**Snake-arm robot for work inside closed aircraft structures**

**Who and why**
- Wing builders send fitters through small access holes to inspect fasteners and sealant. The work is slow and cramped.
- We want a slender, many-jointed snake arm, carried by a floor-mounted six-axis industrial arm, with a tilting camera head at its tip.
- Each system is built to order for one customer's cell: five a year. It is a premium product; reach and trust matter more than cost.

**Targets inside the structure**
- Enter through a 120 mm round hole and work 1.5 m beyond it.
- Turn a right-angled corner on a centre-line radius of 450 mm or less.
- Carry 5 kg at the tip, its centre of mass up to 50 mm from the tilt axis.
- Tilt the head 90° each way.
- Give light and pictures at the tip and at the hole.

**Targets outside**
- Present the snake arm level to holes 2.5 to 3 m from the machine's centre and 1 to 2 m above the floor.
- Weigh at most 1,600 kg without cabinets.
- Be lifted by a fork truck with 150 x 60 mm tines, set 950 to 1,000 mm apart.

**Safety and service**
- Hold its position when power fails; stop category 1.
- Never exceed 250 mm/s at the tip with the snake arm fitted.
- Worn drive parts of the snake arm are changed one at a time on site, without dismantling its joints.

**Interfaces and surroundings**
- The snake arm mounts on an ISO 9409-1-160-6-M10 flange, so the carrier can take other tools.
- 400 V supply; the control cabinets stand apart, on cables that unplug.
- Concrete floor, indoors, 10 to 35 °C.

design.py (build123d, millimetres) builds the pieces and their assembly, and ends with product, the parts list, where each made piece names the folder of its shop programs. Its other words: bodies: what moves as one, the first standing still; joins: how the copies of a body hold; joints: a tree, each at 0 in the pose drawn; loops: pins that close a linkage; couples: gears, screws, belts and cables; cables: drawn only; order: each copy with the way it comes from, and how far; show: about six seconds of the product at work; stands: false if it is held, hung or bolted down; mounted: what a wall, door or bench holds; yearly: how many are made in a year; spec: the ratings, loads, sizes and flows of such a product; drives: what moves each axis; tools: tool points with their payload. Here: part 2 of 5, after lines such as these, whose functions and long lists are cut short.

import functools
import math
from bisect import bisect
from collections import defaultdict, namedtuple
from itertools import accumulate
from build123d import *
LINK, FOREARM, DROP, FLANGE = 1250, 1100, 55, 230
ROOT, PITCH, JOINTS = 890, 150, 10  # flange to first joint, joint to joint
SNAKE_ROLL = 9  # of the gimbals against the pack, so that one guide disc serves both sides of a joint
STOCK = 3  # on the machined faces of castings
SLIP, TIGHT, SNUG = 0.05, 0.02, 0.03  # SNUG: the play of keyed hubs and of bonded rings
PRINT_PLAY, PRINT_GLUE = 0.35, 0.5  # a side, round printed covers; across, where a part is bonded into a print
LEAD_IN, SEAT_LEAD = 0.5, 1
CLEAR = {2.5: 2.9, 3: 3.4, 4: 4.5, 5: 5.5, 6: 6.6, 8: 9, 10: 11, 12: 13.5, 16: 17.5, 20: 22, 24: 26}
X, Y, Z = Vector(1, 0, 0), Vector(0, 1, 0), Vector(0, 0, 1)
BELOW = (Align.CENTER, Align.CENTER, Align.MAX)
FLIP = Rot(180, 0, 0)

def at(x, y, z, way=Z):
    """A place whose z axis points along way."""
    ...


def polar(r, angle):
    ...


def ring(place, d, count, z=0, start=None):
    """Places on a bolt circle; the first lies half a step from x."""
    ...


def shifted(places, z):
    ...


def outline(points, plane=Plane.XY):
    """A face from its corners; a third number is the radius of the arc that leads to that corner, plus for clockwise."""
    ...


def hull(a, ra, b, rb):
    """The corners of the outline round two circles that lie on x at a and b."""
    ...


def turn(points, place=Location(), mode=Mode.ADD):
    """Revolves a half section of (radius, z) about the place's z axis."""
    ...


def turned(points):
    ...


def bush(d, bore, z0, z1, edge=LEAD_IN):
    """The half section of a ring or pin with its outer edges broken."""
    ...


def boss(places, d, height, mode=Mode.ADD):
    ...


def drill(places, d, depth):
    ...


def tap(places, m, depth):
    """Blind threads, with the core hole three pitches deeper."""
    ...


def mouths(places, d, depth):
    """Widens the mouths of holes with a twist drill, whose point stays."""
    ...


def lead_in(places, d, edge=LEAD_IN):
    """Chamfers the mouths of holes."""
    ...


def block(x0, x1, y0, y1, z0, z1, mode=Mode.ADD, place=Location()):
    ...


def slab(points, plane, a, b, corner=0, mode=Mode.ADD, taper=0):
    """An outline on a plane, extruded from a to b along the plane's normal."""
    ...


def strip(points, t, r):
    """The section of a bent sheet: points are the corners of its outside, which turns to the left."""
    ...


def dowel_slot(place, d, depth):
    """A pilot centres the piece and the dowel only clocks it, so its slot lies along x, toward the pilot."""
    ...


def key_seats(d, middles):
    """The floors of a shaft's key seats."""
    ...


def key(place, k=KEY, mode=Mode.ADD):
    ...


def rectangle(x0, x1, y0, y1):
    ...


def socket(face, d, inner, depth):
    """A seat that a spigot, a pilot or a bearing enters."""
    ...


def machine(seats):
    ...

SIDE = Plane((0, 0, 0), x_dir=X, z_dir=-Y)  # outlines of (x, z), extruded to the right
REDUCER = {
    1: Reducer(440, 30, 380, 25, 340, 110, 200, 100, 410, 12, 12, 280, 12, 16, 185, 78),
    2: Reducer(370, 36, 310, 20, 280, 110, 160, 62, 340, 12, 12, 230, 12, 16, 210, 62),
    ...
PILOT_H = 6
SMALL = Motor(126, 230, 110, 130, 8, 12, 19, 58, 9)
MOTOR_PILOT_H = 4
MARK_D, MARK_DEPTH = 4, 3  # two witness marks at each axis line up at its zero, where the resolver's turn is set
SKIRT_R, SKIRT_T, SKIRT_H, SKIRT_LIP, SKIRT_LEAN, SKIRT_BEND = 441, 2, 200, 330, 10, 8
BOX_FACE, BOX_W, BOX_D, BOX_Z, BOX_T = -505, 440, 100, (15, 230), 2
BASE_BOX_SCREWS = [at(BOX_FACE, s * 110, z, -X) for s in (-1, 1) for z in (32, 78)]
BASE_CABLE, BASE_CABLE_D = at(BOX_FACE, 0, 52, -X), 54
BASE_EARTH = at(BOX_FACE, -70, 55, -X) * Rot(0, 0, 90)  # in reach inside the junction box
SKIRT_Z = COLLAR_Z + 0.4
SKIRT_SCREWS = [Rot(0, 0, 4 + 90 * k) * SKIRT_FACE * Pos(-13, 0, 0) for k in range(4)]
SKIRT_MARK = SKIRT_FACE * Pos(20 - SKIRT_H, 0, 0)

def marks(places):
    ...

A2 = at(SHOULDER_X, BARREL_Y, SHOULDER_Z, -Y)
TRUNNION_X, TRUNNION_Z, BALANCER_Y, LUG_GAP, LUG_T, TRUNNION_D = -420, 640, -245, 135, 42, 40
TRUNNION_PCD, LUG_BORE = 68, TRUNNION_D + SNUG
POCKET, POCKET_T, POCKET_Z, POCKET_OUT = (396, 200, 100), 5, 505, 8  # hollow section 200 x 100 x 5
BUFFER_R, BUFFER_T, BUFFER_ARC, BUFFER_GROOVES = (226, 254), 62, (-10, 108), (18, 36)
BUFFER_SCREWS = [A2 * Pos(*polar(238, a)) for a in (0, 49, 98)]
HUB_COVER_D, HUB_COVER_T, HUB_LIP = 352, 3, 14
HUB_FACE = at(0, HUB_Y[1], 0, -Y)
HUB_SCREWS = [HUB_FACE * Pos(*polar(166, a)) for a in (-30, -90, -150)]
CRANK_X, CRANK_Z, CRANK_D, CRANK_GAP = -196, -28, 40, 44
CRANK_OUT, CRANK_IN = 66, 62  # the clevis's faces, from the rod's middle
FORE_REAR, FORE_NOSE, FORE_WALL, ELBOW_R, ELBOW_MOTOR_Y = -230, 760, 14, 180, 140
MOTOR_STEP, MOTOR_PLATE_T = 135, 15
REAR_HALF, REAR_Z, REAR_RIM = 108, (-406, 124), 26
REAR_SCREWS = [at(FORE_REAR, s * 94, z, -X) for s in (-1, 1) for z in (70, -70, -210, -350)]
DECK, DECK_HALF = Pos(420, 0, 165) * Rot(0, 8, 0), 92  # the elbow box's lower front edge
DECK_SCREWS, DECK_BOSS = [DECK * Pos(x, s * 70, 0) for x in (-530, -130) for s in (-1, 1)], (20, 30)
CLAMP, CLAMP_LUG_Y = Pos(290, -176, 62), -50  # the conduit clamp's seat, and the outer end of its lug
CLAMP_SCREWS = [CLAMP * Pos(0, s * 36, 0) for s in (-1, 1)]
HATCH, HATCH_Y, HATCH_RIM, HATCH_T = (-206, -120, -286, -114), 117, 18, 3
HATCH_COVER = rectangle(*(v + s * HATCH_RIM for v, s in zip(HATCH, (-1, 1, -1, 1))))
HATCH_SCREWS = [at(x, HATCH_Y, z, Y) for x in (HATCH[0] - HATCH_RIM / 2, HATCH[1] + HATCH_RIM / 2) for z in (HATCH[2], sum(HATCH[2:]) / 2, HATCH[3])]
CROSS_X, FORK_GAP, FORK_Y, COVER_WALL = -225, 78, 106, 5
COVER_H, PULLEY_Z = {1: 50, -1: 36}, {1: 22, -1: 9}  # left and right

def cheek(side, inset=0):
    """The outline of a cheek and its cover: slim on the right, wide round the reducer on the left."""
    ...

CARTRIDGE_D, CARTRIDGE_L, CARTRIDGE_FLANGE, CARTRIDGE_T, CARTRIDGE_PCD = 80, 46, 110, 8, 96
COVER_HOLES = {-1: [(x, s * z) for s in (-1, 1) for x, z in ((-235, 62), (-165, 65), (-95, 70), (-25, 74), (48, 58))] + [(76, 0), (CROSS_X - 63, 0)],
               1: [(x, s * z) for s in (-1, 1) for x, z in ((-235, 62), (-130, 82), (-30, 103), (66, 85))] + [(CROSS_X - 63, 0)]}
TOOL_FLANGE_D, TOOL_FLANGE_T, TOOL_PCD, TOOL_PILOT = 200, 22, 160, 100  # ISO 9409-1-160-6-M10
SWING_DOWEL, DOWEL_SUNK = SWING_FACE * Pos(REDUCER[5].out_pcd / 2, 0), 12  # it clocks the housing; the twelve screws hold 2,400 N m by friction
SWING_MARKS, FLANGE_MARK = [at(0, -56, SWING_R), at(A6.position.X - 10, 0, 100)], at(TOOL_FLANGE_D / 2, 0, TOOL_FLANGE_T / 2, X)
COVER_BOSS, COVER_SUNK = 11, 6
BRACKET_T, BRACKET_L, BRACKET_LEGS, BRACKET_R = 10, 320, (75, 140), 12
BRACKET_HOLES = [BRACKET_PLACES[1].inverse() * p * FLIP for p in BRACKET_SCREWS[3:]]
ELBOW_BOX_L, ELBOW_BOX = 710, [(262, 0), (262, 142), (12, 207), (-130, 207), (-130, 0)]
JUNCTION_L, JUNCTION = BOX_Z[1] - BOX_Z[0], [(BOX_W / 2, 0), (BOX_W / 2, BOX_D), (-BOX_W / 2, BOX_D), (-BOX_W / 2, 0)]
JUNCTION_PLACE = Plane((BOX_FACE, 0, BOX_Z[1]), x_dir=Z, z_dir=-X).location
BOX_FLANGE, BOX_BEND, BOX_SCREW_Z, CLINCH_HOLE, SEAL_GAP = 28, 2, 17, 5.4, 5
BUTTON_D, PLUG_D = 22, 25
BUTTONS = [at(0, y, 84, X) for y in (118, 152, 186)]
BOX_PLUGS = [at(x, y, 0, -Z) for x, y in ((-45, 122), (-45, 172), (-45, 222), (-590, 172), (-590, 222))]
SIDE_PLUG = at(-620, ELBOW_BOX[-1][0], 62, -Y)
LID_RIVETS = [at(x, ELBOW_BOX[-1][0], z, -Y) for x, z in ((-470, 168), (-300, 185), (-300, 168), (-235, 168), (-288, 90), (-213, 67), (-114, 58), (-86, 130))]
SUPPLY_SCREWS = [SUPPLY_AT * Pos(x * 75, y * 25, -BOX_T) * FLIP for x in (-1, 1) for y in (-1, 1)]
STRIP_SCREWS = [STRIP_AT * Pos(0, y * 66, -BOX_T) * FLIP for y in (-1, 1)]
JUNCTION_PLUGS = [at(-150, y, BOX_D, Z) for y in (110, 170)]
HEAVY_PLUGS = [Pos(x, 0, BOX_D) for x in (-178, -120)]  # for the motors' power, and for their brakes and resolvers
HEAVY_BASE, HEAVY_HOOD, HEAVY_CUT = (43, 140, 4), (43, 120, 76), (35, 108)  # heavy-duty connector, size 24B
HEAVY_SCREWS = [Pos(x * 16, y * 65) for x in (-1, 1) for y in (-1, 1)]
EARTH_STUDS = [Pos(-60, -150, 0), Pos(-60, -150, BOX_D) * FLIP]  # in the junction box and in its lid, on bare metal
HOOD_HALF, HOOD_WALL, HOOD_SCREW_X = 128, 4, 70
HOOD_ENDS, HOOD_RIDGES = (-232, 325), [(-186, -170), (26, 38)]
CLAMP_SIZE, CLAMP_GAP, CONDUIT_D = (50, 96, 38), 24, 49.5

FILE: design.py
CLAMP_DIMPLES, CLAMP_DIMPLE = [at(0, s * CLAMP_SIZE[1] / 2, CLAMP_SIZE[2] / 2, Y * s) for s in (-1, 1)], (6, 4)


def make_skirt():
    top = SKIRT_R - SKIRT_H * math.tan(math.radians(SKIRT_LEAN))
    with BuildPart() as skirt:
        turn(strip([(SKIRT_R, SKIRT_Z), (top, SKIRT_Z + SKIRT_H), (SKIRT_LIP, SKIRT_Z + SKIRT_H)], SKIRT_T, SKIRT_BEND))
        drill(shifted(SKIRT_SCREWS, 1), CLEAR[6], SKIRT_T + 2)
        drill(shifted([SKIRT_MARK], 1), MARK_D, SKIRT_T + 2)
    return skirt.part


def lid_screws(shape, length):
    xs = (-30, -length / 2, 30 - length) if length > 400 else (-30, 30 - length)
    return [at(x, y, BOX_SCREW_Z, Y * math.copysign(1, y)) for y in (shape[0][0], shape[-1][0]) for x in xs]


def tray(shape, length, gap):
    """A box's floor, its two ends and two flanges for the lid; it reaches from x = -length to 0. The ends stay gap short of the lid."""
    left, right, high, edge = shape[0][0] - BOX_T, shape[-1][0] + BOX_T, max(z for _, z in shape), BOX_T + BOX_BEND
    slab(strip([(-length, high), (-length, 0), (0, 0), (0, high)], BOX_T, BOX_BEND), SIDE, -left, -right)
    slab([(left - gap, -9), *((min(max(y, right + gap), left - gap), z - BOX_T - gap - 0.1) for y, z in shape[1:-1]), (right + gap, -9)], Plane.YZ, -length, 0, edge, Mode.INTERSECT)
    for y in (left, right):  # bend reliefs
        block(-length, 0, y - edge - 1, y + edge + 1, 0, edge + 1, Mode.SUBTRACT)
    slab(strip([(right, BOX_FLANGE), (right, 0), (left, 0), (left, BOX_FLANGE)], BOX_T, BOX_BEND), Plane.YZ, edge + 1 - length, -edge - 1)
    drill(shifted(lid_screws(shape, length), -BOX_T), CLINCH_HOLE, BOX_T)


def lid(shape, length):
    slab(strip(shape, BOX_T, BOX_BEND), Plane.YZ, -length, 0)
    drill(lid_screws(shape, length), CLEAR[4], BOX_T)


def make_elbow_box():
    with BuildPart() as box:
        tray(ELBOW_BOX, ELBOW_BOX_L, 0.3)
        drill([DECK.inverse() * p * FLIP for p in DECK_SCREWS], CLEAR[8], BOX_T)
        drill(SUPPLY_SCREWS + STRIP_SCREWS, CLEAR[4], BOX_T)
        drill(BUTTONS, BUTTON_D + 0.4, BOX_T)
        drill(BOX_PLUGS, PLUG_D + 0.4, BOX_T)
    return box.part


def make_elbow_box_lid():
    with BuildPart() as cover:
        lid(ELBOW_BOX, ELBOW_BOX_L)
        drill([SIDE_PLUG], PLUG_D + 0.4, BOX_T)
        drill(LID_RIVETS, 4.1, BOX_T)
        for k in range(4):  # vent
            slab(rectangle(-130, -30, 152 + 10 * k, 157 + 10 * k), SIDE, -ELBOW_BOX[-1][0] - BOX_T, -ELBOW_BOX[-1][0], 2, Mode.SUBTRACT)
    return cover.part


def make_junction_box():
    with BuildPart() as box:
        tray(JUNCTION, JUNCTION_L, SEAL_GAP)
        drill([JUNCTION_PLACE.inverse() * p * FLIP for p in BASE_BOX_SCREWS], CLEAR[8], BOX_T)
        drill([JUNCTION_PLACE.inverse() * BASE_CABLE * FLIP], BASE_CABLE_D, BOX_T)
        drill([JUNCTION_PLACE.inverse() * BASE_EARTH * FLIP], CLEAR[6], BOX_T)
        boss(EARTH_STUDS[:1], 6, BOX_T, Mode.SUBTRACT)
    return box.part


def make_junction_box_lid():
    with BuildPart() as cover:
        lid(JUNCTION, JUNCTION_L)
        drill(JUNCTION_PLUGS, PLUG_D + 0.4, BOX_T)
        with Locations(*HEAVY_PLUGS):
            Box(*HEAVY_CUT, BOX_T, align=BELOW, mode=Mode.SUBTRACT)
        drill([p * q for p in HEAVY_PLUGS for q in HEAVY_SCREWS], CLINCH_HOLE, BOX_T)
        boss(EARTH_STUDS[1:], 6, BOX_T, Mode.SUBTRACT)
    return cover.part


def make_fork_pocket():
    half, wide, high = POCKET[0] / 2, *POCKET[1:]
    with BuildPart() as pocket:
        slab(rectangle(-wide / 2, wide / 2, -high / 2, high / 2), Plane.YZ, -half, half, 2 * POCKET_T)
        slab(rectangle(POCKET_T - wide / 2, wide / 2 - POCKET_T, POCKET_T - high / 2, high / 2 - POCKET_T), Plane.YZ, -half, half, POCKET_T, Mode.SUBTRACT)
    return pocket.part


def make_pocket_bracket():
    with BuildPart() as bracket:
        slab(strip([(BRACKET_LEGS[1], 0), (0, 0), (0, -BRACKET_LEGS[0])], BRACKET_T, BRACKET_R), Plane.YZ, -BRACKET_L / 2, BRACKET_L / 2)
        drill(BRACKET_HOLES, CLEAR[16], BRACKET_T)
    return bracket.part


def make_pocket_gusset():
    wide, high = BRACKET_LEGS[1] - BRACKET_T - 6, BRACKET_LEGS[0] - BRACKET_T - 4
    with BuildPart() as gusset:
        slab([(BRACKET_R + 2, 0), (0, -BRACKET_R - 2), (0, -high), (14, -high), (wide, -12), (wide, 0)], Plane.XY, 0, BRACKET_T)
    return gusset.part


def make_shoulder_guard():
    """The black arc over the shoulder's gap, drawn about the shoulder's axis."""
    (r0, r1), (a, b) = BUFFER_R, BUFFER_ARC
    with BuildPart() as guard:
        revolve(outline([(r0, 0), (r1, 0), (r1, BUFFER_T - 10), (r1 - 10, BUFFER_T, -10), (r0, BUFFER_T)], Plane.XZ.rotated((0, 0, a))), Axis.Z, b - a)
        for z in BUFFER_GROOVES:
            turn([(r1 - 1.5, z), (r1 + 1, z - 2.5), (r1 + 1, z + 2.5)], mode=Mode.SUBTRACT)
        drill([A2.inverse() * p * Pos(0, 0, BUFFER_T) for p in BUFFER_SCREWS], CLEAR[8], BUFFER_T)
        drill([A2.inverse() * p * Pos(0, 0, BUFFER_T) for p in BUFFER_SCREWS], 15, BUFFER_T - 15)
    return guard.part


def hood(side):
    """Half of the balancer's cover, ahead of the trunnions or behind them."""
    end = HOOD_ENDS[side > 0]
    with BuildPart() as half:
        for w, mode in ((0, Mode.ADD), (HOOD_WALL, Mode.SUBTRACT)):
            across = [(w - HOOD_HALF, w - 90), (20 - HOOD_HALF + w / 2, w - 110), (HOOD_HALF - 20 - w / 2, w - 110), (HOOD_HALF - w, w - 90), (HOOD_HALF - w, 100 - w / 2), (w - HOOD_HALF, 100 - w / 2, -165 + w)]
            with BuildPart(mode=Mode.PRIVATE) as shell:
                slab(across, Plane.YZ, *sorted((side * (0.5 - w), end - side * w)))
                slab([(HOOD_ENDS[0] + w, w - 115), (HOOD_ENDS[1] - w, w - 115), (HOOD_ENDS[1] - w, 84 - w), (190, 150 - w), (40, 172 - w), (-190, 172 - w), (HOOD_ENDS[0] + w, 120 - w)], SIDE, -140, 140, mode=Mode.INTERSECT)
            add(shell.part, mode=mode)
        for a, b in (sorted((side * 0.5, side * 16)), HOOD_RIDGES[side > 0]):  # ridges, one of them at the seam
            slab([(-HOOD_HALF + 1, 101), (HOOD_HALF - 1, 101), (HOOD_HALF, 105), (-HOOD_HALF, 105, -166)], Plane.YZ, a, b)
            slab([(6 - HOOD_HALF, 90), (HOOD_HALF - 6, 90), (HOOD_HALF - 6, 99), (6 - HOOD_HALF, 99, -161)], Plane.YZ, a - 1, b + 1, mode=Mode.SUBTRACT)
        for s in (-1, 1):  # beads along the eaves
            slab([(s * (HOOD_HALF - 1), 84), (s * (HOOD_HALF + 4), 88), (s * (HOOD_HALF + 4), 95), (s * (HOOD_HALF - 1), 99)], Plane.YZ, *sorted((side * 0.5, end - side * 35)))
        drill([at(0, 140, 0, Y)], 76, 280)
        drill([at(side * HOOD_SCREW_X, 140, 0, Y)], CLEAR[6], 280)
        if side > 0:
            drill([at(end, 0, 0, X)], 126, HOOD_WALL)
    return half.part


def make_balancer_front_cover():
    return hood(1)


def make_balancer_rear_cover():
    return hood(-1)


# The balancer swings on needles, which run on the hard, ground pins: two bearings in the rod's eye and one on each trunnion, 12.5 kN on each of 42 at rest.
# Their seals face outward, and each pin brings grease in behind them, from a nipple in its puller thread
NEEDLE_BEARING, NEEDLE_SUNK = (TRUNNION_D, 47, 18), 0.5
PULLER_THREAD, GREASE_WAY = (12, 18), 6
TRUNNION_L, TRUNNION_HEAD = LUG_T + 22, 8
CRANK_PIN = bush(CRANK_D, 0, -CRANK_IN, CRANK_OUT, 1)


def trunnion_section(d):
    return [(0, -TRUNNION_L), (TRUNNION_D / 2 - 1, -TRUNNION_L), (d / 2, 1 + (d - TRUNNION_D) / 2 - TRUNNION_L), (d / 2, 0), (44, 0), (44, TRUNNION_HEAD - 1), (43, TRUNNION_HEAD), (0, TRUNNION_HEAD)]


def make_hub_cover():
    with BuildPart() as cover:
        boss([Location()], HUB_COVER_D, HUB_COVER_T)
        drill([HUB_FACE.inverse() * p * Pos(0, 0, HUB_COVER_T) for p in HUB_SCREWS], CLEAR[6], HUB_COVER_T)
    return cover.part


def make_belt_hatch():
    with BuildPart() as cover:
        slab(HATCH_COVER, SIDE, -HATCH_Y - HATCH_T, -HATCH_Y, 16)
        drill(shifted(HATCH_SCREWS, HATCH_T), CLEAR[6], HATCH_T)
    return cover.part


def make_trunnion():
    with BuildPart() as pin:
        turn(trunnion_section(TRUNNION_D))
        tap([Pos(0, 0, TRUNNION_HEAD)], *PULLER_THREAD)
        drill([Location()], GREASE_WAY, TRUNNION_L)
        drill(ring(Location(), TRUNNION_PCD, 4, TRUNNION_HEAD), CLEAR[8], TRUNNION_HEAD)
    return pin.part


def make_crank_pin():
    with BuildPart() as pin:
        turn(CRANK_PIN)
        tap([Pos(0, 0, CRANK_OUT)], *PULLER_THREAD)
        drill([Pos(0, 0, CRANK_OUT)], GREASE_WAY, CRANK_OUT + GREASE_WAY)
        drill([at(CRANK_D / 2, 0, 0, X)], GREASE_WAY / 2, CRANK_D / 2)
    return pin.part


def make_conduit_clamp():
    long, wide, high = CLAMP_SIZE
    with BuildPart() as clamp:
        block(-long / 2, long / 2, -wide / 2, wide / 2, 0, high)
        drill([at(long / 2, 0, high + CLAMP_GAP / 2, X)], CONDUIT_D, long)
        drill([CLAMP.inverse() * p * Pos(0, 0, high) for p in CLAMP_SCREWS], CLEAR[8], high)
        drill(CLAMP_DIMPLES, *CLAMP_DIMPLE)
    return clamp.part


# ---------------------------------------------------------------- the wrist's drive line
MOTOR_SEATS = [at(FORE_REAR - MOTOR_PLATE_T, 0, -DROP - k * MOTOR_STEP, X) for k in range(3)]  # A6, A5, A4
SLIDE_T, SLIDE_HALF, SLIDE_TRAVEL = 10, 86, 3  # the motors of A5 and A4 slide so far each way to tension their belts
SLIDE_SCREWS = [Pos(x * 74, y * 35) for x in (-1, 1) for y in (-1, 1)]
WRIST_MOTORS = MOTOR_SEATS[:1] + shifted(MOTOR_SEATS[1:], -SLIDE_T)
PLATE_THREADS = ring(MOTOR_SEATS[0], SMALL.pcd, 4, MOTOR_PLATE_T) + [m * p for m in MOTOR_SEATS[1:] for p in shifted(SLIDE_SCREWS, MOTOR_PLATE_T)]
BEVEL_X = FOREARM + CROSS_X
Bevel = namedtuple("Bevel", "module teeth toe")  # a mitre gear; toe: the pitch radius where its teeth begin
BEVEL_BIG, BEVEL_SMALL, BACKLASH, SHIM_T = Bevel(2.5, 30, 29), Bevel(2, 22, 15), 0.1, 0.5  # a shim behind each gear sets the mesh
SHAFT_TIP, RING_BEVEL_BACK = 28, 70.5  # from the gears' apex
PULLEY_W, PULLEY_HUB = 20, 23
BELT_5_X, BELT_4_X = -228, -205
Shaft = namedtuple("Shaft", "d bore start end keys")  # along the forearm
OUTER_SHAFT = Shaft(60, 50, BELT_4_X, FORE_NOSE - 15, (BELT_4_X + 14, FORE_NOSE - 35))
MIDDLE_SHAFT = Shaft(45, 35, FORE_REAR - 7.5, BEVEL_X - SHAFT_TIP - 3, (BELT_5_X + 9, BEVEL_X - 50))
INNER_SHAFT = Shaft(20, 0, -180, BEVEL_X - SHAFT_TIP, (-160, BEVEL_X - 43))
CROSS_BEARING = (20, 42, 12)
CROSS_END, CROSS_COLLAR = SHAFT_TIP - FORK_Y, -CARTRIDGE_L - 2
CROSS_KEYS = {side: (CROSS_END + 15, z + 9.5) for side, z in PULLEY_Z.items()}
CROSS_SHAFT = {side: [(0, CROSS_END), (9.5, CROSS_END), (10, CROSS_END + 0.5), (10, CROSS_COLLAR), (13, CROSS_COLLAR), (13, -CARTRIDGE_L), (10, -CARTRIDGE_L),
                      (10, z + PULLEY_W - 0.5), (9.5, z + PULLEY_W), (0, z + PULLEY_W)] for side, z in PULLEY_Z.items()}
CARTRIDGE = [(21, -CARTRIDGE_L), (39, -CARTRIDGE_L), (CARTRIDGE_D / 2, 1 - CARTRIDGE_L), (CARTRIDGE_D / 2, 0), (CARTRIDGE_FLANGE / 2, 0), (CARTRIDGE_FLANGE / 2, CARTRIDGE_T),
             (21, CARTRIDGE_T), (21, CARTRIDGE_T - CROSS_BEARING[2]), (18, CARTRIDGE_T - CROSS_BEARING[2]), (18, CROSS_BEARING[2] - CARTRIDGE_L), (21, CROSS_BEARING[2] - CARTRIDGE_L)]
TOOL_RECESS, TOOL_GRIP = 7, 7
TOOL_DOWEL = Pos(TOOL_PCD / 2, 0)
TOOL_FLANGE = [(15, PILOT_H + 0.5), (REDUCER[6].pilot / 2, PILOT_H + 0.5), (REDUCER[6].pilot / 2, 0), (TOOL_FLANGE_D / 2 - 1, 0), (TOOL_FLANGE_D / 2, 1), (TOOL_FLANGE_D / 2, TOOL_FLANGE_T - 1),
               (TOOL_FLANGE_D / 2 - 1, TOOL_FLANGE_T), (TOOL_PILOT / 2, TOOL_FLANGE_T), (TOOL_PILOT / 2, TOOL_FLANGE_T - TOOL_RECESS), (15, TOOL_FLANGE_T - TOOL_RECESS)]
# All three shafts run at the motors' 3,000 rpm in sealed ball bearings. The middle one is located in the output of A4, and floats in the motor plate:
# 30 K move it 0.3 out of its seat there, and it has 0.5 of room the other way.
# The inner one has two bearings in the middle one's bore; the one at half its length lifts its first critical speed to over 8,000 rpm.
PLATE_BEARING, NOSE_BEARING, INNER_BEARING = (45, 58, 7), (45, 75, 16), (20, 32, 7)
PLATE_FACE, PLATE_SHOULDER = at(FORE_REAR, 0, -DROP, X), 52
PLATE_SEATS = [socket(MOTOR_SEATS[0] * FLIP, SMALL.pilot, PLATE_SHOULDER - 4, MOTOR_PILOT_H + 0.5), socket(PLATE_FACE, PLATE_BEARING[1], PLATE_SHOULDER - 4, PLATE_BEARING[2] + 0.5)]
INNER_BEARING_X = (270, BEVEL_X - FORK_Y - CROSS_COLLAR - INNER_BEARING[2])
SLEEVE_CORD, SLEEVE_GLAND = 2, (-5.2, -2.4)
SLEEVE_SEAT = (35.5, INNER_BEARING_X[1] - INNER_BEARING[2] + LEAD_IN)  # ground into the middle shaft's front end: its diameter, and its shoulder
RING_D, RING_LEAD = INNER_BEARING[1] + 2 * SLEEVE_CORD, 15  # of the sleeves' O-rings; degrees


def ring_lead(d, mouth, z):
    """A cone that narrows from mouth, at z, to a bore of d, and squeezes an O-ring in without cutting it (ISO 3601-2)."""
    return [(d / 2, z - (mouth - d) / 2 / math.tan(math.radians(RING_LEAD))), (mouth / 2, z)]


SLEEVE_LEADS = [ring_lead(MIDDLE_SHAFT.bore, *SLEEVE_SEAT), ring_lead(SLEEVE_SEAT[0], RING_D, MIDDLE_SHAFT.end - LEAD_IN)]  # the shoulder, and the mouth under its countersink


def sleeve_section(d):
    _, bore, wide = INNER_BEARING
    return [(bore / 2, wide - 0.3), (bore / 2, 0), (13.5, 0), *bush(d, 27, -wide, wide)[:-1], (bore / 2 + 0.3, wide)]


BEARING_SLEEVE, FRONT_SLEEVE = sleeve_section(MIDDLE_SHAFT.bore - 0.3), sleeve_section(SLEEVE_SEAT[0] - SLIP)


def make_motor_plate():
    with BuildPart() as plate:
        slab(rectangle(-REAR_HALF, REAR_HALF, *REAR_Z), Plane.YZ, FORE_REAR - MOTOR_PLATE_T, FORE_REAR, 50)
        drill(shifted(REAR_SCREWS, MOTOR_PLATE_T), CLEAR[8], MOTOR_PLATE_T)
        drill(shifted(MOTOR_SEATS[1:], MOTOR_PLATE_T), SMALL.pilot, MOTOR_PLATE_T)
        drill([PLATE_FACE], PLATE_SHOULDER, MOTOR_PLATE_T)
        machine(PLATE_SEATS)
        drill(PLATE_THREADS, SMALL.m, MOTOR_PLATE_T)
    return plate.part


def make_motor_slide():
    with BuildPart() as slide:
        slab(rectangle(-SLIDE_HALF, SLIDE_HALF, -SMALL.square / 2, SMALL.square / 2), Plane.XY, 0, SLIDE_T, 10)
        drill([Pos(0, 0, SLIDE_T)], SMALL.pilot, SLIDE_T)
        drill(ring(Location(), SMALL.pcd, 4, SLIDE_T), SMALL.m, SLIDE_T)
        slot = Rot(0, 0, 90) * outline(hull(-SLIDE_TRAVEL, 5, SLIDE_TRAVEL, 5))
        extrude([p * slot for p in SLIDE_SCREWS], SLIDE_T, dir=Z, mode=Mode.SUBTRACT)
    return slide.part


def long_shaft(s):
    with BuildPart() as shaft:
        turn(bush(s.d, s.bore, s.start, s.end))
        for p in key_seats(s.d, s.keys):
            key(p, mode=Mode.SUBTRACT)
    return shaft.part


def make_outer_shaft():
    return long_shaft(OUTER_SHAFT)


def make_middle_shaft():
    shoulder, mouth = SLEEVE_LEADS
    with BuildPart() as shaft:
        add(long_shaft(MIDDLE_SHAFT))
        turn([(0, shoulder[0][1]), *shoulder, *mouth, (RING_D / 2 + LEAD_IN, MIDDLE_SHAFT.end), (0, MIDDLE_SHAFT.end)], mode=Mode.SUBTRACT)
    return shaft.part


def make_inner_shaft():
    return long_shaft(INNER_SHAFT)


def bearing_sleeve(half_section):
    """Carries a bearing of the inner shaft in the middle shaft's bore; its O-ring grips and centres it there, and shuts the grease in."""
    with BuildPart() as sleeve:
        turn(half_section)
        turn(rectangle(INNER_BEARING[1] / 2, MIDDLE_SHAFT.bore, *SLEEVE_GLAND), mode=Mode.SUBTRACT)
    return sleeve.part


def make_bearing_sleeve():
    return bearing_sleeve(BEARING_SLEEVE)


def make_front_sleeve():
    return bearing_sleeve(FRONT_SLEEVE)


def cross_shaft(side):
    with BuildPart() as shaft:
        turn(CROSS_SHAFT[side])
        for p in key_seats(CROSS_BEARING[0], CROSS_KEYS[side]):
            key(p, mode=Mode.SUBTRACT)
    return shaft.part


def make_left_cross_shaft():
    return cross_shaft(1)


def make_right_cross_shaft():
    return cross_shaft(-1)


def make_bearing_cartridge():
    with BuildPart() as cartridge:
        turn(CARTRIDGE)
        drill(ring(Location(), CARTRIDGE_PCD, 4, CARTRIDGE_T, 0), CLEAR[6], CARTRIDGE_T)
    return cartridge.part


def make_tool_flange():
    r = REDUCER[6]
    with BuildPart() as flange:
        turn(TOOL_FLANGE)
        drill(ring(Location(), r.out_pcd, r.out_n, TOOL_GRIP), CLEAR[r.out_m], TOOL_GRIP)
        drill(ring(Location(), r.out_pcd, r.out_n, TOOL_FLANGE_T), 15, TOOL_FLANGE_T - TOOL_GRIP)
        drill(ring(Location(), TOOL_PCD, 6, TOOL_FLANGE_T), 10, TOOL_FLANGE_T)
        drill(shifted([TOOL_DOWEL], TOOL_FLANGE_T), 10, DOWEL_SUNK)
        marks([FLANGE_MARK])
    return flange.part


def cover_holes(side):
    return [Pos(x, y, COVER_H[side] - COVER_SUNK) for x, y in COVER_HOLES[side]]


@functools.cache
def wrist_cover_casting(side):
    with BuildPart() as cover:
        slab(cheek(side), Plane.XY, -STOCK, COVER_H[side])
        fillet(cover.edges().group_by(Axis.Z)[-1], 4)
        slab(cheek(side, COVER_WALL), Plane.XY, -STOCK, COVER_H[side] - COVER_WALL, mode=Mode.SUBTRACT)
        boss([Pos(x, y, -STOCK) for x, y in COVER_HOLES[side]], COVER_BOSS, COVER_H[side])
    return cover.part


def wrist_cover(side):
    with BuildPart() as cover:
        add(wrist_cover_casting(side))
        block(CROSS_X - 90, 130, -130, 130, -STOCK, 0, Mode.SUBTRACT)
        drill(cover_holes(side), CLEAR[5], COVER_H[side])
        boss(cover_holes(side), 9.5, COVER_SUNK, Mode.SUBTRACT)
    return cover.part


def make_right_wrist_cover():
    return wrist_cover(-1)


def make_left_wrist_cover():
    return wrist_cover(1)


# ---------------------------------------------------------------- actuator pack; z counts from the carrier's flange
ROPES, ROPE_R, ROPE_D, ROPE_HOLE = 3 * JOINTS, 38, 3.2, 4  # stainless rope 7 x 19, 7.8 kN, greased
FERRULE_D, FERRULE_L = 8, 6
SCREW_R, PULL_R, ROD_R, TIE_R, TIES = 126, 111, 97, 78, 6
ADAPTER_D, ADAPTER_BORE, ADAPTER_T, ADAPTER_H, ADAPTER_PCD = 250, 206, 14, 48, 228
ADAPTER_PILOT, PILOT_GROOVE, PACK_PILOT_H = 216, 7, 3  # a ring on the adapter centres the back plate, and a dowel clocks it
ADAPTER_DOWEL = Rot(0, 0, 90) * Pos(ADAPTER_PCD / 2, 0, ADAPTER_H)
Plate = namedtuple("Plate", "z t r hole")
BACK_PLATE = Plate(ADAPTER_H, 12, 156, 124)
DRIVE_PLATE = Plate(228, 6, 148, 124)
THRUST_PLATE = Plate(270, 16, 142, 124)
FRONT_PLATE = Plate(545, 12, 140, 30)
STEM_Z, POST_L, POST_R = FRONT_PLATE.z + FRONT_PLATE.t, 25, 117  # the pulley plate stands on six posts
POST_D, POST_M = 12, 6  # they take the ropes' side pull on the sheaves
PULLEY_PLATE = Plate(STEM_Z + POST_L, 15, 126, 78)
KEEPER = PULLEY_PLATE._replace(z=PULLEY_PLATE.z + PULLEY_PLATE.t, t=2)
GEARMOTOR_D, GEARMOTOR_L, GEARMOTOR_PILOT, GEARMOTOR_PCD, GEARMOTOR_EAR = 25, 125, 16, 34, 3
THRUST_BEARING, THRUST_SHOULDER, END_BUSH, SCREW_D, SCREW_LEAD, ROD_D, ROD_SUNK = (6, 19, 12), 15, (6, 8, 10), 12, 4, 12, 12
ROD_NOSE, ROD_FLOAT = 9, 1  # a guide rod is shut in between the floors of its seats in the thrust plate and the front plate
CARRIAGE_W, ROD_BOSS, GUIDE_BUSH, NUT_D, NUT_L, NUT_THREAD, NUT_NOSE = 25, 19, (ROD_D, 14, 10), 25.5, 24, 20, 10
FOOT_T, NOTCH, NECK, SCREW_WAY = 12, 4, 2, 13  # two slots over the carriage's foot leave a neck on each side of the screw
NUT_TAPPED, NUT_DRILLED = NUT_NOSE + 1.5, NUT_NOSE + 3
CARRIAGE_T = FOOT_T + NOTCH + NUT_NOSE + 2
CARRIAGE_L = CARRIAGE_T + NUT_L
CARRIAGE = hull(ROD_R - SCREW_R, ROD_BOSS / 2, 0, CARRIAGE_W / 2)
NOTCH_Z, GAP_X = FOOT_T + NOTCH / 2, PULL_R - SCREW_R
CARRIAGE_SLOTS = [((GAP_X, CARRIAGE_T + NOTCH), (GAP_X, NOTCH_Z)), ((GAP_X, NOTCH_Z), (-(NECK + NOTCH) / 2, NOTCH_Z)), ((CARRIAGE_W / 2 + NOTCH, NOTCH_Z), ((NECK + NOTCH) / 2, NOTCH_Z))]  # (x, z)
SHEAVE_R, SHEAVE_W, SHEAVE_GROOVE, SHEAVE_BUSH = 10 * ROPE_D, 6, 1.7, 8
SHEAVE_PIN, SHEAVE_SLOT, PIN_SEAT_R = (6, 12), (2 * SHEAVE_R + 8, 6.4), 2
PIN_SEAT = rectangle(-SHEAVE_PIN[0] / 2, SHEAVE_PIN[0] / 2, -SHEAVE_PIN[1] / 2 - 1.6, SHEAVE_PIN[1] / 2 + 1.6)
SHEAVE_Z = KEEPER.z - SHEAVE_PIN[0] / 2
STEM_D, STEM_PCD, STEM_PILOT, BORE, LEAD_R = 64, 47, 35, 30, 35.5
STEM_DOWEL, SMALL_DOWEL = Pos(-25, 0), (4, 12)
ROOT_Z, ROOT_T, STEM_KEY_Z = 752, 20, 724
BOARDS, BOARD_R, BOARD_T, STANDOFF = JOINTS, (92, 154), 1.6, 10
BOARD_HOLES = [(97, 0), (147, -39), (147, 39)]
MOTOR_SOCKETS, POWER_SOCKET, CAN_SOCKETS = [(148, y) for y in (-22, 0, 22)], (98.5, -16), [(136, y) for y in (-36.5, 36.5)]
BOARD_PLACES = [Rot(0, 0, 360 / BOARDS * k) * Pos(0, 0, BACK_PLATE.z + BACK_PLATE.t + STANDOFF) for k in range(BOARDS)]
STANDOFFS = [b * Pos(x, y, -STANDOFF) for b in BOARD_PLACES for x, y in BOARD_HOLES]
MODULE, MODULE_SCREW_Y = (22, 50, 14), 21
MODULES = [Rot(0, 0, 60 * k) * Pos(76, 0, BACK_PLATE.z + BACK_PLATE.t) for k in range(1, 6)]
VIDEO_HUB, FUSE_BLOCK, TIP_DRIVER, BUS_BLOCKS = *MODULES[::2], MODULES[1::2]
MODULE_SCREWS = [m * Pos(0, s * MODULE_SCREW_Y) for m in MODULES for s in (-1, 1)]

ADAPTER_SCREWS = [Pos(*polar(ADAPTER_PCD / 2, a + s), 0) * FLIP for s in (0, 180) for a in (-24, 0, 24)]
SPOKES = [Rot(0, 0, 360 / ROPES * k) for k in range(ROPES)]
ADAPTER = [(20, -PILOT_H), (TOOL_PILOT / 2 - 1, -PILOT_H), ((TOOL_PILOT - TIGHT) / 2, 1 - PILOT_H), ((TOOL_PILOT - TIGHT) / 2, 0), *bush(ADAPTER_D, 0, 0, ADAPTER_H)[1:-1],
           ((ADAPTER_PILOT - SLIP) / 2, ADAPTER_H), *bush(ADAPTER_PILOT - SLIP, ADAPTER_BORE, 0, ADAPTER_H + PACK_PILOT_H, SEAT_LEAD)[3:],
           (ADAPTER_BORE / 2, ADAPTER_T + 2), (ADAPTER_BORE / 2 - 2, ADAPTER_T), (20, ADAPTER_T)]
SPACER_D, SPACER_BORE, SPIGOT_D, SPIGOT_L = 16, 9, 12, 2.5  # the spigots line the plates up
PILLAR_THREAD, TOMMY_HOLE = 22, at(SPACER_D / 2, 0, 60, X)
SPACER_SPANS = {name: (a.z + a.t, b.z) for name, a, b in (("Rear", BACK_PLATE, DRIVE_PLATE), ("Short", DRIVE_PLATE, THRUST_PLATE), ("Long", THRUST_PLATE, FRONT_PLATE))}
STEM_SEAT = socket(Pos(0, 0, STEM_Z), STEM_PILOT, BORE, PACK_PILOT_H + 0.5)


def stem_pilot(face):
    """The half section of a pilot that stands back from a face, on the stem and on the root disc."""
    return [*bush(STEM_PILOT - SNUG, BORE, face - PACK_PILOT_H, face)[:3], ((STEM_PILOT - SNUG) / 2, face)]


STEM = [*stem_pilot(STEM_Z), *bush(STEM_D, 0, STEM_Z, ROOT_Z)[1:-1], (STEM_PILOT / 2 + LEAD_IN, ROOT_Z), (STEM_PILOT / 2, ROOT_Z - LEAD_IN),
        (STEM_PILOT / 2, ROOT_Z - STEM_SEAT.height), (BORE / 2, ROOT_Z - STEM_SEAT.height)]
STEM_DOWELS = [STEM_DOWEL * Pos(0, 0, STEM_Z) * FLIP, STEM_DOWEL * Pos(0, 0, ROOT_Z)]
GROOVE_R = SHEAVE_R - ROPE_D / 2 + SHEAVE_GROOVE  # of the groove's middle
SHEAVE_HALF = [(GROOVE_R, SHEAVE_GROOVE), (SHEAVE_R + 1.5, SHEAVE_GROOVE), (SHEAVE_R + 1.5, SHEAVE_W / 2), (SHEAVE_BUSH / 2, SHEAVE_W / 2)]
SHEAVE = [*((r, -z) for r, z in SHEAVE_HALF[::-1]), (*SHEAVE_HALF[0], SHEAVE_GROOVE), *SHEAVE_HALF[1:]]
# covers: (radius, z) of their outsides
SHELL_WALL, BARREL_COVER_R, SEAM_Z, NOSE_Z, NOSE_END = 3.5, 147, 340, 603, 770
SHELL = [(130, 2), (164, 48, -130), (178, 130, -215), (175, 205, -700), (158, 268, -170), (BARREL_COVER_R + 1, SEAM_Z, 230)]
BLISTER_AXIS, BLISTER_Z, BLISTER_R = Pos(146, 0), (90, 336), 190  # a spindle along the upper shell's crown
NOSE = [(152, NOSE_Z), (152, 622), (143, 648, -45), (63, 750), (56, NOSE_END, 40)]
EYE_R, EYE_D, EYE_FLOOR, CUP_WALL = 112, 58, 648, 1.5
EYE_BEVEL = (10, 17)  # of a recess's deep inner corner, which the ropes pass behind
EYES = [Rot(0, 0, 45 + 90 * k) * Pos(EYE_R, 0, EYE_FLOOR) for k in range(4)]
PLUG_WALL, ADAPTER_WAY_W, ADAPTER_WAY_Z = 8, 20, 31
PACK_PLUGS = [Rot(0, 0, a) * Pos(156, 0, 17) * Rot(0, 127, 0) for a in (162, 180, 198)]


def radial(r, z, angles):
    return [Rot(0, 0, a) * at(r, 0, z, X) for a in angles]


SHELL_ANGLES = (-54, 54, 126, 234)
SHELL_SCREWS = {p: radial(p.r + 4, p.z + p.t / 2, SHELL_ANGLES) for p in (BACK_PLATE, THRUST_PLATE)}
BARREL_SCREWS = radial(BARREL_COVER_R - 2.5, FRONT_PLATE.z + FRONT_PLATE.t / 2, SHELL_ANGLES)
ADAPTER_WAYS = [Rot(0, 0, a) * Pos(0, 0, ADAPTER_WAY_Z - ADAPTER_WAY_W / 2) for a in (168, 192)]  # the floors of two open slots, which the wired pack's leads drop into
NOSE_SCREWS = radial(150, NOSE_Z + 8, (0, 90, 180, 270))


def spokes(r, z):
    return [s * Pos(r, 0, z) for s in SPOKES]


def ties(z):
    return ring(Location(), 2 * TIE_R, TIES, z)


def posts(z):
    return ring(Location(), 2 * POST_R, TIES, z)


def from_behind(places):
    return [p * FLIP for p in places]


def motor_ears(z):
    return [q for s in (-1, 1) for q in spokes(SCREW_R + s * GEARMOTOR_PCD / 2, z)]


def bulkhead(p):
    turn(rectangle(p.hole / 2, p.r, p.z, p.z + p.t))


def fitted(places, d, depth):
    """Reamed or bored holes with a lead-in."""
    drill(places, d, depth)
    lead_in(places, d)


def make_pack_adapter():
    with BuildPart() as adapter:
        turn(ADAPTER)
        drill(ring(Location(), TOOL_PCD, 6, ADAPTER_T), CLEAR[10], ADAPTER_T)
        dowel_slot(TOOL_DOWEL * FLIP, 10, ADAPTER_T)
        drill(ADAPTER_SCREWS, CLEAR[8], ADAPTER_H)
        drill([ADAPTER_DOWEL], 8, DOWEL_SUNK)
        for way in ADAPTER_WAYS:
            block(ADAPTER_BORE / 2 - 5, ADAPTER_D, -ADAPTER_WAY_W / 2, ADAPTER_WAY_W / 2, 0, ADAPTER_H, Mode.SUBTRACT, way)
    return adapter.part


def make_back_plate():
    p = BACK_PLATE
    with BuildPart() as plate:
        bulkhead(p)
        drill(ties(p.z + p.t) + shifted(ADAPTER_SCREWS, -p.z), 8, p.t)
        fitted(ties(p.z + p.t), SPIGOT_D, SPIGOT_L + 0.5)
        turn(rectangle(ADAPTER_PILOT / 2 - PILOT_GROOVE, ADAPTER_PILOT / 2, p.z, p.z + PACK_PILOT_H + 0.5), mode=Mode.SUBTRACT)
        dowel_slot(ADAPTER_DOWEL * FLIP, 8, p.t)
        tap(STANDOFFS + MODULE_SCREWS, 3, 8)
        tap(shifted(SHELL_SCREWS[p], -4), 4, 8)
    return plate.part


def make_drive_plate():
    """Each gear motor is screwed on from behind, and comes out alone."""
    p = DRIVE_PLATE
    with BuildPart() as plate:
        bulkhead(p)
        fitted(from_behind(ties(p.z)), SPIGOT_D, p.t)
        fitted(from_behind(spokes(SCREW_R, p.z)), GEARMOTOR_PILOT, p.t)
        drill(motor_ears(p.z + p.t), 3, p.t)
    return plate.part


def make_thrust_plate():
    p = THRUST_PLATE
    with BuildPart() as plate:
        bulkhead(p)
        fitted(from_behind(ties(p.z)), SPIGOT_D, p.t)
        drill(spokes(SCREW_R, p.z + p.t), THRUST_SHOULDER, p.t)
        fitted(from_behind(spokes(SCREW_R, p.z)), *THRUST_BEARING[1:])
        fitted(spokes(ROD_R, p.z + p.t), ROD_D, ROD_SUNK)
        tap(shifted(SHELL_SCREWS[p], -4), 4, 8)
    return plate.part


PILLAR_SINK = 18  # across, for ISO 10642 M8


def make_front_plate():
    p = FRONT_PLATE
    with BuildPart() as plate:
        bulkhead(p)
        drill(ties(STEM_Z), CLEAR[8], p.t)
        lead_in(ties(STEM_Z), (PILLAR_SINK + 8) / 2, (PILLAR_SINK - 8) / 4)
        fitted(from_behind(ties(p.z)), SPIGOT_D, SPIGOT_L + 0.5)
        fitted(from_behind(spokes(SCREW_R, p.z)), END_BUSH[1], p.t)
        fitted(from_behind(spokes(ROD_R, p.z)), ROD_D, ROD_NOSE + ROD_FLOAT)
        drill(spokes(PULL_R, STEM_Z), ROPE_HOLE + 1, p.t)
        drill(posts(STEM_Z), POST_M, p.t)
        machine([STEM_SEAT])
        drill(ring(Location(), STEM_PCD, 6, STEM_Z), CLEAR[8], p.t)
        drill([STEM_DOWELS[0] * FLIP], SMALL_DOWEL[0] + TIGHT, p.t)
        drill(ring(Location(), 2 * LEAD_R, len(EYES), STEM_Z), CLEAR[6], p.t)
        tap(shifted(BARREL_SCREWS, p.r + 2.5 - BARREL_COVER_R), 4, 8)
    return plate.part


def sheave_deck(p):
    bulkhead(p)
    half = (SHEAVE_SLOT[0] - SHEAVE_SLOT[1]) / 2
    slot = outline(hull(-half, SHEAVE_SLOT[1] / 2, half, SHEAVE_SLOT[1] / 2))
    extrude([q * slot for q in spokes(PULL_R - SHEAVE_R, p.z)], p.t, dir=Z, mode=Mode.SUBTRACT)
    drill(posts(p.z + p.t), CLEAR[POST_M], p.t)


def make_pulley_plate():
    d, seat = SHEAVE_PIN[0], outline(PIN_SEAT)
    seat = seat.fillet_2d(PIN_SEAT_R, seat.vertices())
    with BuildPart() as plate:
        sheave_deck(PULLEY_PLATE)
        extrude([q * seat for q in spokes(PULL_R - SHEAVE_R, KEEPER.z - d)], d, dir=Z, mode=Mode.SUBTRACT)
    return plate.part


def make_pin_keeper():
    with BuildPart() as plate:
        sheave_deck(KEEPER)
    return plate.part


def spacer(name, bore=SPACER_BORE):
    (a, b), r = SPACER_SPANS[name], (SPIGOT_D - SNUG) / 2
    end = [(bore / 2, SPIGOT_L), (r - LEAD_IN, SPIGOT_L), (r, SPIGOT_L - LEAD_IN), (r, 0), (SPACER_D / 2, 0)]
    return [(x, -z) for x, z in end] + [(x, b - a + z) for x, z in end[::-1]]


def make_rear_spacer():
    return turned(spacer("Rear"))


def make_short_spacer():
    return turned(spacer("Short"))


PILLAR_ENDS = [Pos(0, 0, -SPIGOT_L) * FLIP, Pos(0, 0, FRONT_PLATE.z - SPACER_SPANS["Long"][0] + SPIGOT_L)]


def make_long_spacer():
    """A pillar: turned by a tommy bar, it is the nut of a tie rod, and so the rear decks stay clamped when the front plate is off."""
    with BuildPart() as pillar:
        turn(spacer("Long", 0))
        tap(PILLAR_ENDS, 8, PILLAR_THREAD)
        drill([TOMMY_HOLE], 5, SPACER_D)
    return pillar.part


ROD_Z = (THRUST_PLATE.z + THRUST_PLATE.t - ROD_SUNK, FRONT_PLATE.z + ROD_NOSE)


def make_guide_rod():
    return turned(bush(ROD_D - SNUG, 0, *ROD_Z))


def make_carriage():
    """Drawn about its ball screw. The rope comes through the foot, and its ferrule sits in a pocket underneath.
    It pulls beside the screw: two bushes 42 apart take the 44 N m of that, and lose 6% of the pull. Their play and the rod's bending tilt the foot
    by 5 mrad; the nut's seat stands on two necks, which bend by that at 1 N m, so the nut stays square to its screw."""
    rope, rod = Pos(PULL_R - SCREW_R, 0), Pos(ROD_R - SCREW_R, 0)
    with BuildPart() as carriage:
        slab(CARRIAGE, Plane.XY, 0, CARRIAGE_T)
        boss([rod], ROD_BOSS, CARRIAGE_L)
        for a, b in ((Vector(*p) for p in ends) for ends in CARRIAGE_SLOTS):
            slot = Pos(a) * Rot(0, 0, math.degrees(math.atan2((b - a).Y, (b - a).X))) * outline(hull(0, NOTCH / 2, (b - a).length, NOTCH / 2))
            extrude(SIDE * slot, CARRIAGE_W, both=True, mode=Mode.SUBTRACT)
        drill([Pos(0, 0, CARRIAGE_T)], NUT_THREAD, NUT_TAPPED)
        drill([Pos(0, 0, CARRIAGE_T)], NUT_THREAD - 1, NUT_DRILLED)
        boss([Location()], SCREW_WAY, CARRIAGE_T, Mode.SUBTRACT)
        boss([rod], GUIDE_BUSH[1], CARRIAGE_L, Mode.SUBTRACT)
        lead_in([rod * FLIP, rod * Pos(0, 0, CARRIAGE_L)], GUIDE_BUSH[1])
        boss([rope], ROPE_HOLE, NOTCH_Z, Mode.SUBTRACT)
        boss([rope], FERRULE_D + 0.5, FERRULE_L, Mode.SUBTRACT)
    return carriage.part


def make_sheave():
    return turned(SHEAVE)


def make_arm_stem():
    """The six studs of the snake's root disc pass through it, to nuts behind the front plate."""
    with BuildPart() as stem:
        turn(STEM)
        drill(ring(Location(), STEM_PCD, 6, ROOT_Z), CLEAR[8], ROOT_Z - STEM_Z)
        drill(STEM_DOWELS, SMALL_DOWEL[0] - TIGHT, SMALL_DOWEL[1] / 2)
        key(key_seats(STEM_D, [STEM_KEY_Z])[0], mode=Mode.SUBTRACT)
    return stem.part


def board_corners():
    (r0, r1), slope = BOARD_R, math.tan(math.pi / BOARDS)
    return [(r, s * (r * slope - 2)) for r, s in ((r0, -1), (r1, -1), (r1, 1), (r0, 1))]


def make_servo_board():
    """Drives the three gear motors that stand over it."""
    with BuildPart() as board:
        slab(board_corners(), Plane.XY, 0, BOARD_T)
        drill([Pos(x, y, BOARD_T) for x, y in BOARD_HOLES], 3.2, BOARD_T)
    return board.part


def hollow(points, wall):
    """The half section of a shell whose outside is points."""
    arcs = [p[2:] for p in points[1:]]
    inner = [(p[0] - wall, p[1], *(-r for r in arc)) for p, arc in zip(points, [*arcs, ()])]
    return [*points, *inner[::-1]]


def pack_shell(side):
    wall, (rear, front) = SHELL_WALL + 0.5, BLISTER_Z
    half_section = hollow(SHELL, wall)
    with BuildPart() as shell:
        turn(half_section)
        if side > 0:
            turn([(0, rear), (0, front, -BLISTER_R)], BLISTER_AXIS)
            turn([(0, SEAM_Z), *half_section[len(SHELL):], (0, SHELL[0][1])], mode=Mode.SUBTRACT)
            turn([(0, rear + 1.5 * wall), (0, front - 1.5 * wall, wall - BLISTER_R)], BLISTER_AXIS, Mode.SUBTRACT)
        for p, outer in ((BACK_PLATE, 162), (THRUST_PLATE, 151.5)):
            turn([(p.r + SLIP, p.z), (outer + 1.5 * (p.z > 100) * 2, p.z), (outer + 4 * (p.z < 100), p.z + p.t), (p.r + SLIP, p.z + p.t)])
        if side < 0:
            boss(shifted(PACK_PLUGS, -PLUG_WALL - 5), 41, PLUG_WALL + 5)
            drill(shifted(PACK_PLUGS, -PLUG_WALL), 36, 12)
            drill(PACK_PLUGS, PLUG_D + 0.4, PLUG_WALL)
        block(-side * 200, side * 0.3, -200, 200, 0, SEAM_Z, Mode.SUBTRACT)
        screws = [p for places in SHELL_SCREWS.values() for p in places if p.position.X * side > 0]
        drill(screws, CLEAR[4], 5)
        boss(screws, 9, 20, Mode.SUBTRACT)
    return shell.part


def make_upper_pack_shell():
    return pack_shell(1)


def make_lower_pack_shell():
    return pack_shell(-1)


def make_pack_barrel():
    r, inner, rib = BARREL_COVER_R, BARREL_COVER_R - SHELL_WALL, FRONT_PLATE.r + PRINT_PLAY
    with BuildPart() as barrel:
        turn([(rib + 0.5, SEAM_Z - 8), (inner, SEAM_Z - 8), (inner, SEAM_Z + 0.5), (r, SEAM_Z + 0.5), (r, NOSE_Z + 16), (rib, NOSE_Z + 16), (rib, FRONT_PLATE.z - 2),
              (inner, FRONT_PLATE.z - 8), (inner, SEAM_Z + 10), (rib + 0.5, SEAM_Z + 4)])
        drill(BARREL_SCREWS, CLEAR[4], 6)
        boss(BARREL_SCREWS, 9, 5, Mode.SUBTRACT)
        drill(shifted(NOSE_SCREWS, -2), 2.3, 9)
    return barrel.part


@functools.cache
def nose_room():
    return turned([(0, NOSE_Z), *NOSE, (0, NOSE_END)])


def eye_well(d, floor):
    with BuildPart(mode=Mode.PRIVATE) as well:
        boss([Pos(0, 0, floor)], d, NOSE_END - EYE_FLOOR)
        slab([(-d, floor), (EYE_BEVEL[0] - d / 2, floor), (-d / 2, floor + EYE_BEVEL[1])], SIDE, -d, d, mode=Mode.SUBTRACT)
    return well.part


def make_pack_nose():
    outside, inside = eye_well(EYE_D + 5, -3), eye_well(EYE_D, 0)
    with BuildPart() as nose:
        add([p * outside for p in EYES])
        add(nose_room().moved(Pos(0, 0, -1)), mode=Mode.INTERSECT)
        turn([*NOSE, (SNAKE_D / 2 + 0.4, NOSE_END), (SNAKE_D / 2 + 0.4, NOSE_END - 6), (52, NOSE_END - 8), (59, 748), (139.5, 645.5), (BARREL_COVER_R + PRINT_PLAY, 622, 41), (BARREL_COVER_R + PRINT_PLAY, NOSE_Z)])
        add([p * inside for p in EYES], mode=Mode.SUBTRACT)
        drill(EYES, 36, 3)
        drill(NOSE_SCREWS, CLEAR[3], 4)
        boss(NOSE_SCREWS, 7, 4, Mode.SUBTRACT)
    return nose.part


def make_eye_cup():
    """A lamp's reflector or a camera's hood, cut off flush with the nose."""
    d = EYE_D - PRINT_GLUE
    outside, inside = eye_well(d, 0), eye_well(d - 2 * CUP_WALL, 2)
    with BuildPart() as cup:
        add(outside)
        add(inside, mode=Mode.SUBTRACT)
        boss([Location()], BUTTON_D + 0.4, 2, Mode.SUBTRACT)
        add(nose_room().moved(Pos(-EYE_R, 0, -EYE_FLOOR) * Rot(0, 0, 180)), mode=Mode.INTERSECT)
    return cup.part


# ---------------------------------------------------------------- snake; z counts from the middle of a joint
SNAKE_D, TUBE_WALL, BAND, DISC_D, DISC_Z = 90, 3, 12, 86, (12, 22)
# A joint is a gimbal, which can't twist: the vertebra carries four pins, and each guide disc two ears with composite bushes
# Held level with its load, the root joint bears 153 N m, and with 150 N left in every rope they press it together with 11 kN: 42 MPa on a bush, which bears
# 60 while it swings and 140 at rest. A sideways S-bend raises that to 15 kN and 57 MPa, and its 115 N m of torsion add 2.3 kN across the bush.
VERTEBRA_D, VERTEBRA_FLATS, VERTEBRA_H, VERTEBRA_BORE = 50, 37, 20, 16
PIN_D, PIN_L, PIN_END, PIN_THREAD = 12, 22, 30.5, (5, 8)  # the outer end, from the middle; its thread draws it out again
PIN_GRIP, LOCK_AT, LOCK_GROOVE, LOCK_L = 0.03, 13.5, (PIN_D - 1, 3.2), 4  # a pin is pressed into the steel, and a set screw in its groove keeps it from walking
PIVOT_BUSH, PIVOT_FLANGE = (PIN_D, 14, 12), (20, 1)
GIMBAL_PLAY = 0.2  # along each hinge, between the vertebra and the flanges of its two bushes
EAR_IN, EAR_OUT, EAR_R, EAR_TIP, EAR_ROOT = (VERTEBRA_FLATS + GIMBAL_PLAY) / 2 + PIVOT_FLANGE[1], 31, 10.5, 9.5, 5
GIMBAL_ROOM, GIMBAL_CORNER = rectangle(-EAR_IN, EAR_IN, -EAR_OUT, EAR_OUT), 16  # the other disc's ears swing into it
DISC_HUB_R, DISC_HUB, WRIST_HUB, WRIST_HUB_D, WRIST_HUB_BORE = 35, 28, 40, 84.5, 66
# No rope slides on metal. In each link it runs in a liner of its own, which leads a new rope from hole to hole; both ends are flared into the discs' mouths.
# A worn liner is drilled free at one end and drawn out
LINER_D, LINER_BORE = 5, 3.6
BELL_R, BELL_L = 30, 6  # a rope hole's mouth: at a full bend the rope lies on this arc, at twenty of its diameters, and meets no edge
ROPE_PLACES = [Rot(0, 0, -SNAKE_ROLL) * p for p in spokes(ROPE_R, 0)]
EARS = [at(s * EAR_IN, 0, 0, -X * s) for s in (-1, 1)]  # their inner faces
PIVOTS = radial(VERTEBRA_FLATS / 2, 0, (0, 180, 90, 270))  # two for yaw, two for pitch
LOCKS = [at(s * LOCK_AT, 0, -VERTEBRA_H / 2, -Z) for s in (-1, 1)] + [at(-VERTEBRA_FLATS / 2, s * LOCK_AT, 0, -X) for s in (-1, 1)]  # their set screws' holes
LOCK_DEPTHS = [(across - LOCK_GROOVE[0]) / 2 for across in (VERTEBRA_H, VERTEBRA_FLATS) for _ in range(2)]  # down to the groove
LOCK_MOUTH = LOCK_DEPTHS[2] - LOCK_L - 2
VERTEBRA = [(r, s * z) for s in (-1, 1) for r, z in ((VERTEBRA_BORE / 2, VERTEBRA_H / 2 - 2), (VERTEBRA_BORE / 2 + 2, VERTEBRA_H / 2), (VERTEBRA_D / 2, VERTEBRA_H / 2))[::-s]]
EAR_HALF = [(math.sqrt(EAR_R**2 - EAR_TIP**2), -EAR_TIP), (EAR_R, 0, -EAR_R), (EAR_R, DISC_Z[0] - EAR_ROOT), (EAR_R + EAR_ROOT, DISC_Z[0], EAR_ROOT)]
COLLAR_ANGLES = [360 / ROPES * (n - JOINTS / 2) - SNAKE_ROLL for n in range(JOINTS - 1, ROPES, JOINTS)]  # between the last three ropes
COLLAR_SCREW_Z = 34
DISC_FACE = [(BORE / 2, -EAR_TIP), (EAR_OUT, -EAR_TIP), (EAR_OUT, DISC_Z[0]), *bush(DISC_D - SLIP, 0, *DISC_Z)[1:-1]]
GUIDE_DISC = [*DISC_FACE, (DISC_HUB_R, DISC_Z[1]), (DISC_HUB_R, DISC_HUB), (BORE / 2 + 2, DISC_HUB), (BORE / 2, DISC_HUB - 2)]
WRIST_DISC = [*DISC_FACE[:-2], ((DISC_D - SLIP) / 2, DISC_Z[1]), ((WRIST_HUB_D - SLIP) / 2, DISC_Z[1]), *bush(WRIST_HUB_D - SLIP, WRIST_HUB_BORE, 0, WRIST_HUB)[3:], (WRIST_HUB_BORE / 2, DISC_HUB), *GUIDE_DISC[-2:]]
LINK_TUBE = [(DISC_D / 2, BAND), (SNAKE_D / 2, BAND), (SNAKE_D / 2, PITCH - BAND), (DISC_D / 2, PITCH - BAND), (DISC_D / 2, PITCH - DISC_Z[1]), (SNAKE_D / 2 - TUBE_WALL, PITCH - DISC_Z[1]),
             (SNAKE_D / 2 - TUBE_WALL, DISC_Z[1]), (DISC_D / 2, DISC_Z[1])]
ROOT_RIM = ROOT_Z + DISC_Z[1] - DISC_Z[0]
ROOT_DISC = [*stem_pilot(ROOT_Z), *bush(DISC_D - SLIP, 0, ROOT_Z, ROOT_RIM)[1:-1], (DISC_HUB_R, ROOT_RIM), (DISC_HUB_R, ROOT_Z + ROOT_T), (BORE / 2, ROOT_Z + ROOT_T)]
FAIRLEAD_R, FAIRLEAD_Z, FAIRLEAD_REAR = 20 * ROPE_D, ROOT_Z - 7, 708  # the ropes bend back to the arm's axis on this radius
TO_FAIRLEAD = Vector(ROPE_R + FAIRLEAD_R - PULL_R + SHEAVE_R, FAIRLEAD_Z - SHEAVE_Z)
LEAD_ANGLE = math.degrees(math.asin((SHEAVE_R + FAIRLEAD_R) / TO_FAIRLEAD.length) - math.atan2(TO_FAIRLEAD.X, TO_FAIRLEAD.Y))  # at which they leave the sheaves
FAIRLEAD = [(STEM_D / 2 + PRINT_PLAY, FAIRLEAD_REAR), (56, FAIRLEAD_REAR), (56, FAIRLEAD_REAR + 14), (46, ROOT_Z), (STEM_D / 2 + PRINT_PLAY, ROOT_Z)]


def make_vertebra():
    half = VERTEBRA_FLATS / 2
    with BuildPart() as vertebra:
        turn(VERTEBRA)
        block(-half, half, -half, half, -VERTEBRA_H, VERTEBRA_H, Mode.INTERSECT)
        fitted(PIVOTS, PIN_D - PIN_GRIP, half)
        for place, depth in zip(LOCKS, LOCK_DEPTHS):
            drill([place], 3, depth + 1)
        mouths(LOCKS[2:], CLEAR[3], LOCK_MOUTH)
    return vertebra.part


LOCK_SPAN = [LOCK_AT - PIN_END + s * LOCK_GROOVE[1] / 2 for s in (-1, 1)]


def make_pivot_pin():
    with BuildPart() as pin:
        turn(bush(PIN_D, 0, -PIN_L, 0))
        turn(rectangle(LOCK_GROOVE[0] / 2, PIN_D, *LOCK_SPAN), mode=Mode.SUBTRACT)
        tap([Location()], *PIN_THREAD)
    return pin.part


def bell(d, depth):
    """The radius of a rope hole of d, so far under the disc's face."""
    return d / 2 + BELL_R - math.sqrt(BELL_R**2 - (BELL_L - depth) ** 2)


def rope_holes(places, face, back):
    hole = turned([(0, face), (bell(LINER_D, 0), face), (LINER_D / 2, face + BELL_L, BELL_R), (LINER_D / 2, back), (0, back)])
    add([p * hole for p in places], mode=Mode.SUBTRACT)


def eared_disc(half_section):
    face, back = DISC_Z
    other = [(-p[0], p[1], *q[2:]) for p, q in zip(EAR_HALF, [*EAR_HALF[1:], ()])][::-1]
    turn(half_section)
    slab([*EAR_HALF, (DISC_D, face), (DISC_D, WRIST_HUB), (-DISC_D, WRIST_HUB), (-DISC_D, face), *other], Plane.YZ, -DISC_D, DISC_D, mode=Mode.INTERSECT)
    slab(GIMBAL_ROOM, Plane.XY, -EAR_TIP, back, GIMBAL_CORNER, Mode.SUBTRACT)
    drill(EARS, PIVOT_BUSH[1], EAR_OUT - EAR_IN + 1)


def make_guide_disc():
    with BuildPart() as disc:
        eared_disc(GUIDE_DISC)
        rope_holes(ROPE_PLACES, *DISC_Z)
    return disc.part


def make_wrist_disc():
    """The last guide disc: three ropes end on it, so they don't slide here; the wrist's collar fits over its rim and its hub."""
    with BuildPart() as disc:
        eared_disc(WRIST_DISC)
        rope_holes(ROPE_PLACES[JOINTS - 1::JOINTS], DISC_Z[0], WRIST_HUB)
        drill(radial(WRIST_HUB_D / 2, COLLAR_SCREW_Z, COLLAR_ANGLES), 3, 10)
    return disc.part


def make_link_tube():
    return turned(LINK_TUBE)


def make_rope_liner():
    """As it sits in its link, with both ends flared."""
    rear, front, d = DISC_Z[0], PITCH - DISC_Z[0], LINER_D - SLIP
    return turned([(bell(d, 0), rear), (d / 2, rear + BELL_L, BELL_R), (d / 2, front - BELL_L), (bell(d, 0), front, BELL_R),
                   (bell(LINER_BORE, 0), front), (LINER_BORE / 2, front - BELL_L, -BELL_R), (LINER_BORE / 2, rear + BELL_L), (bell(LINER_BORE, 0), rear, -BELL_R)])
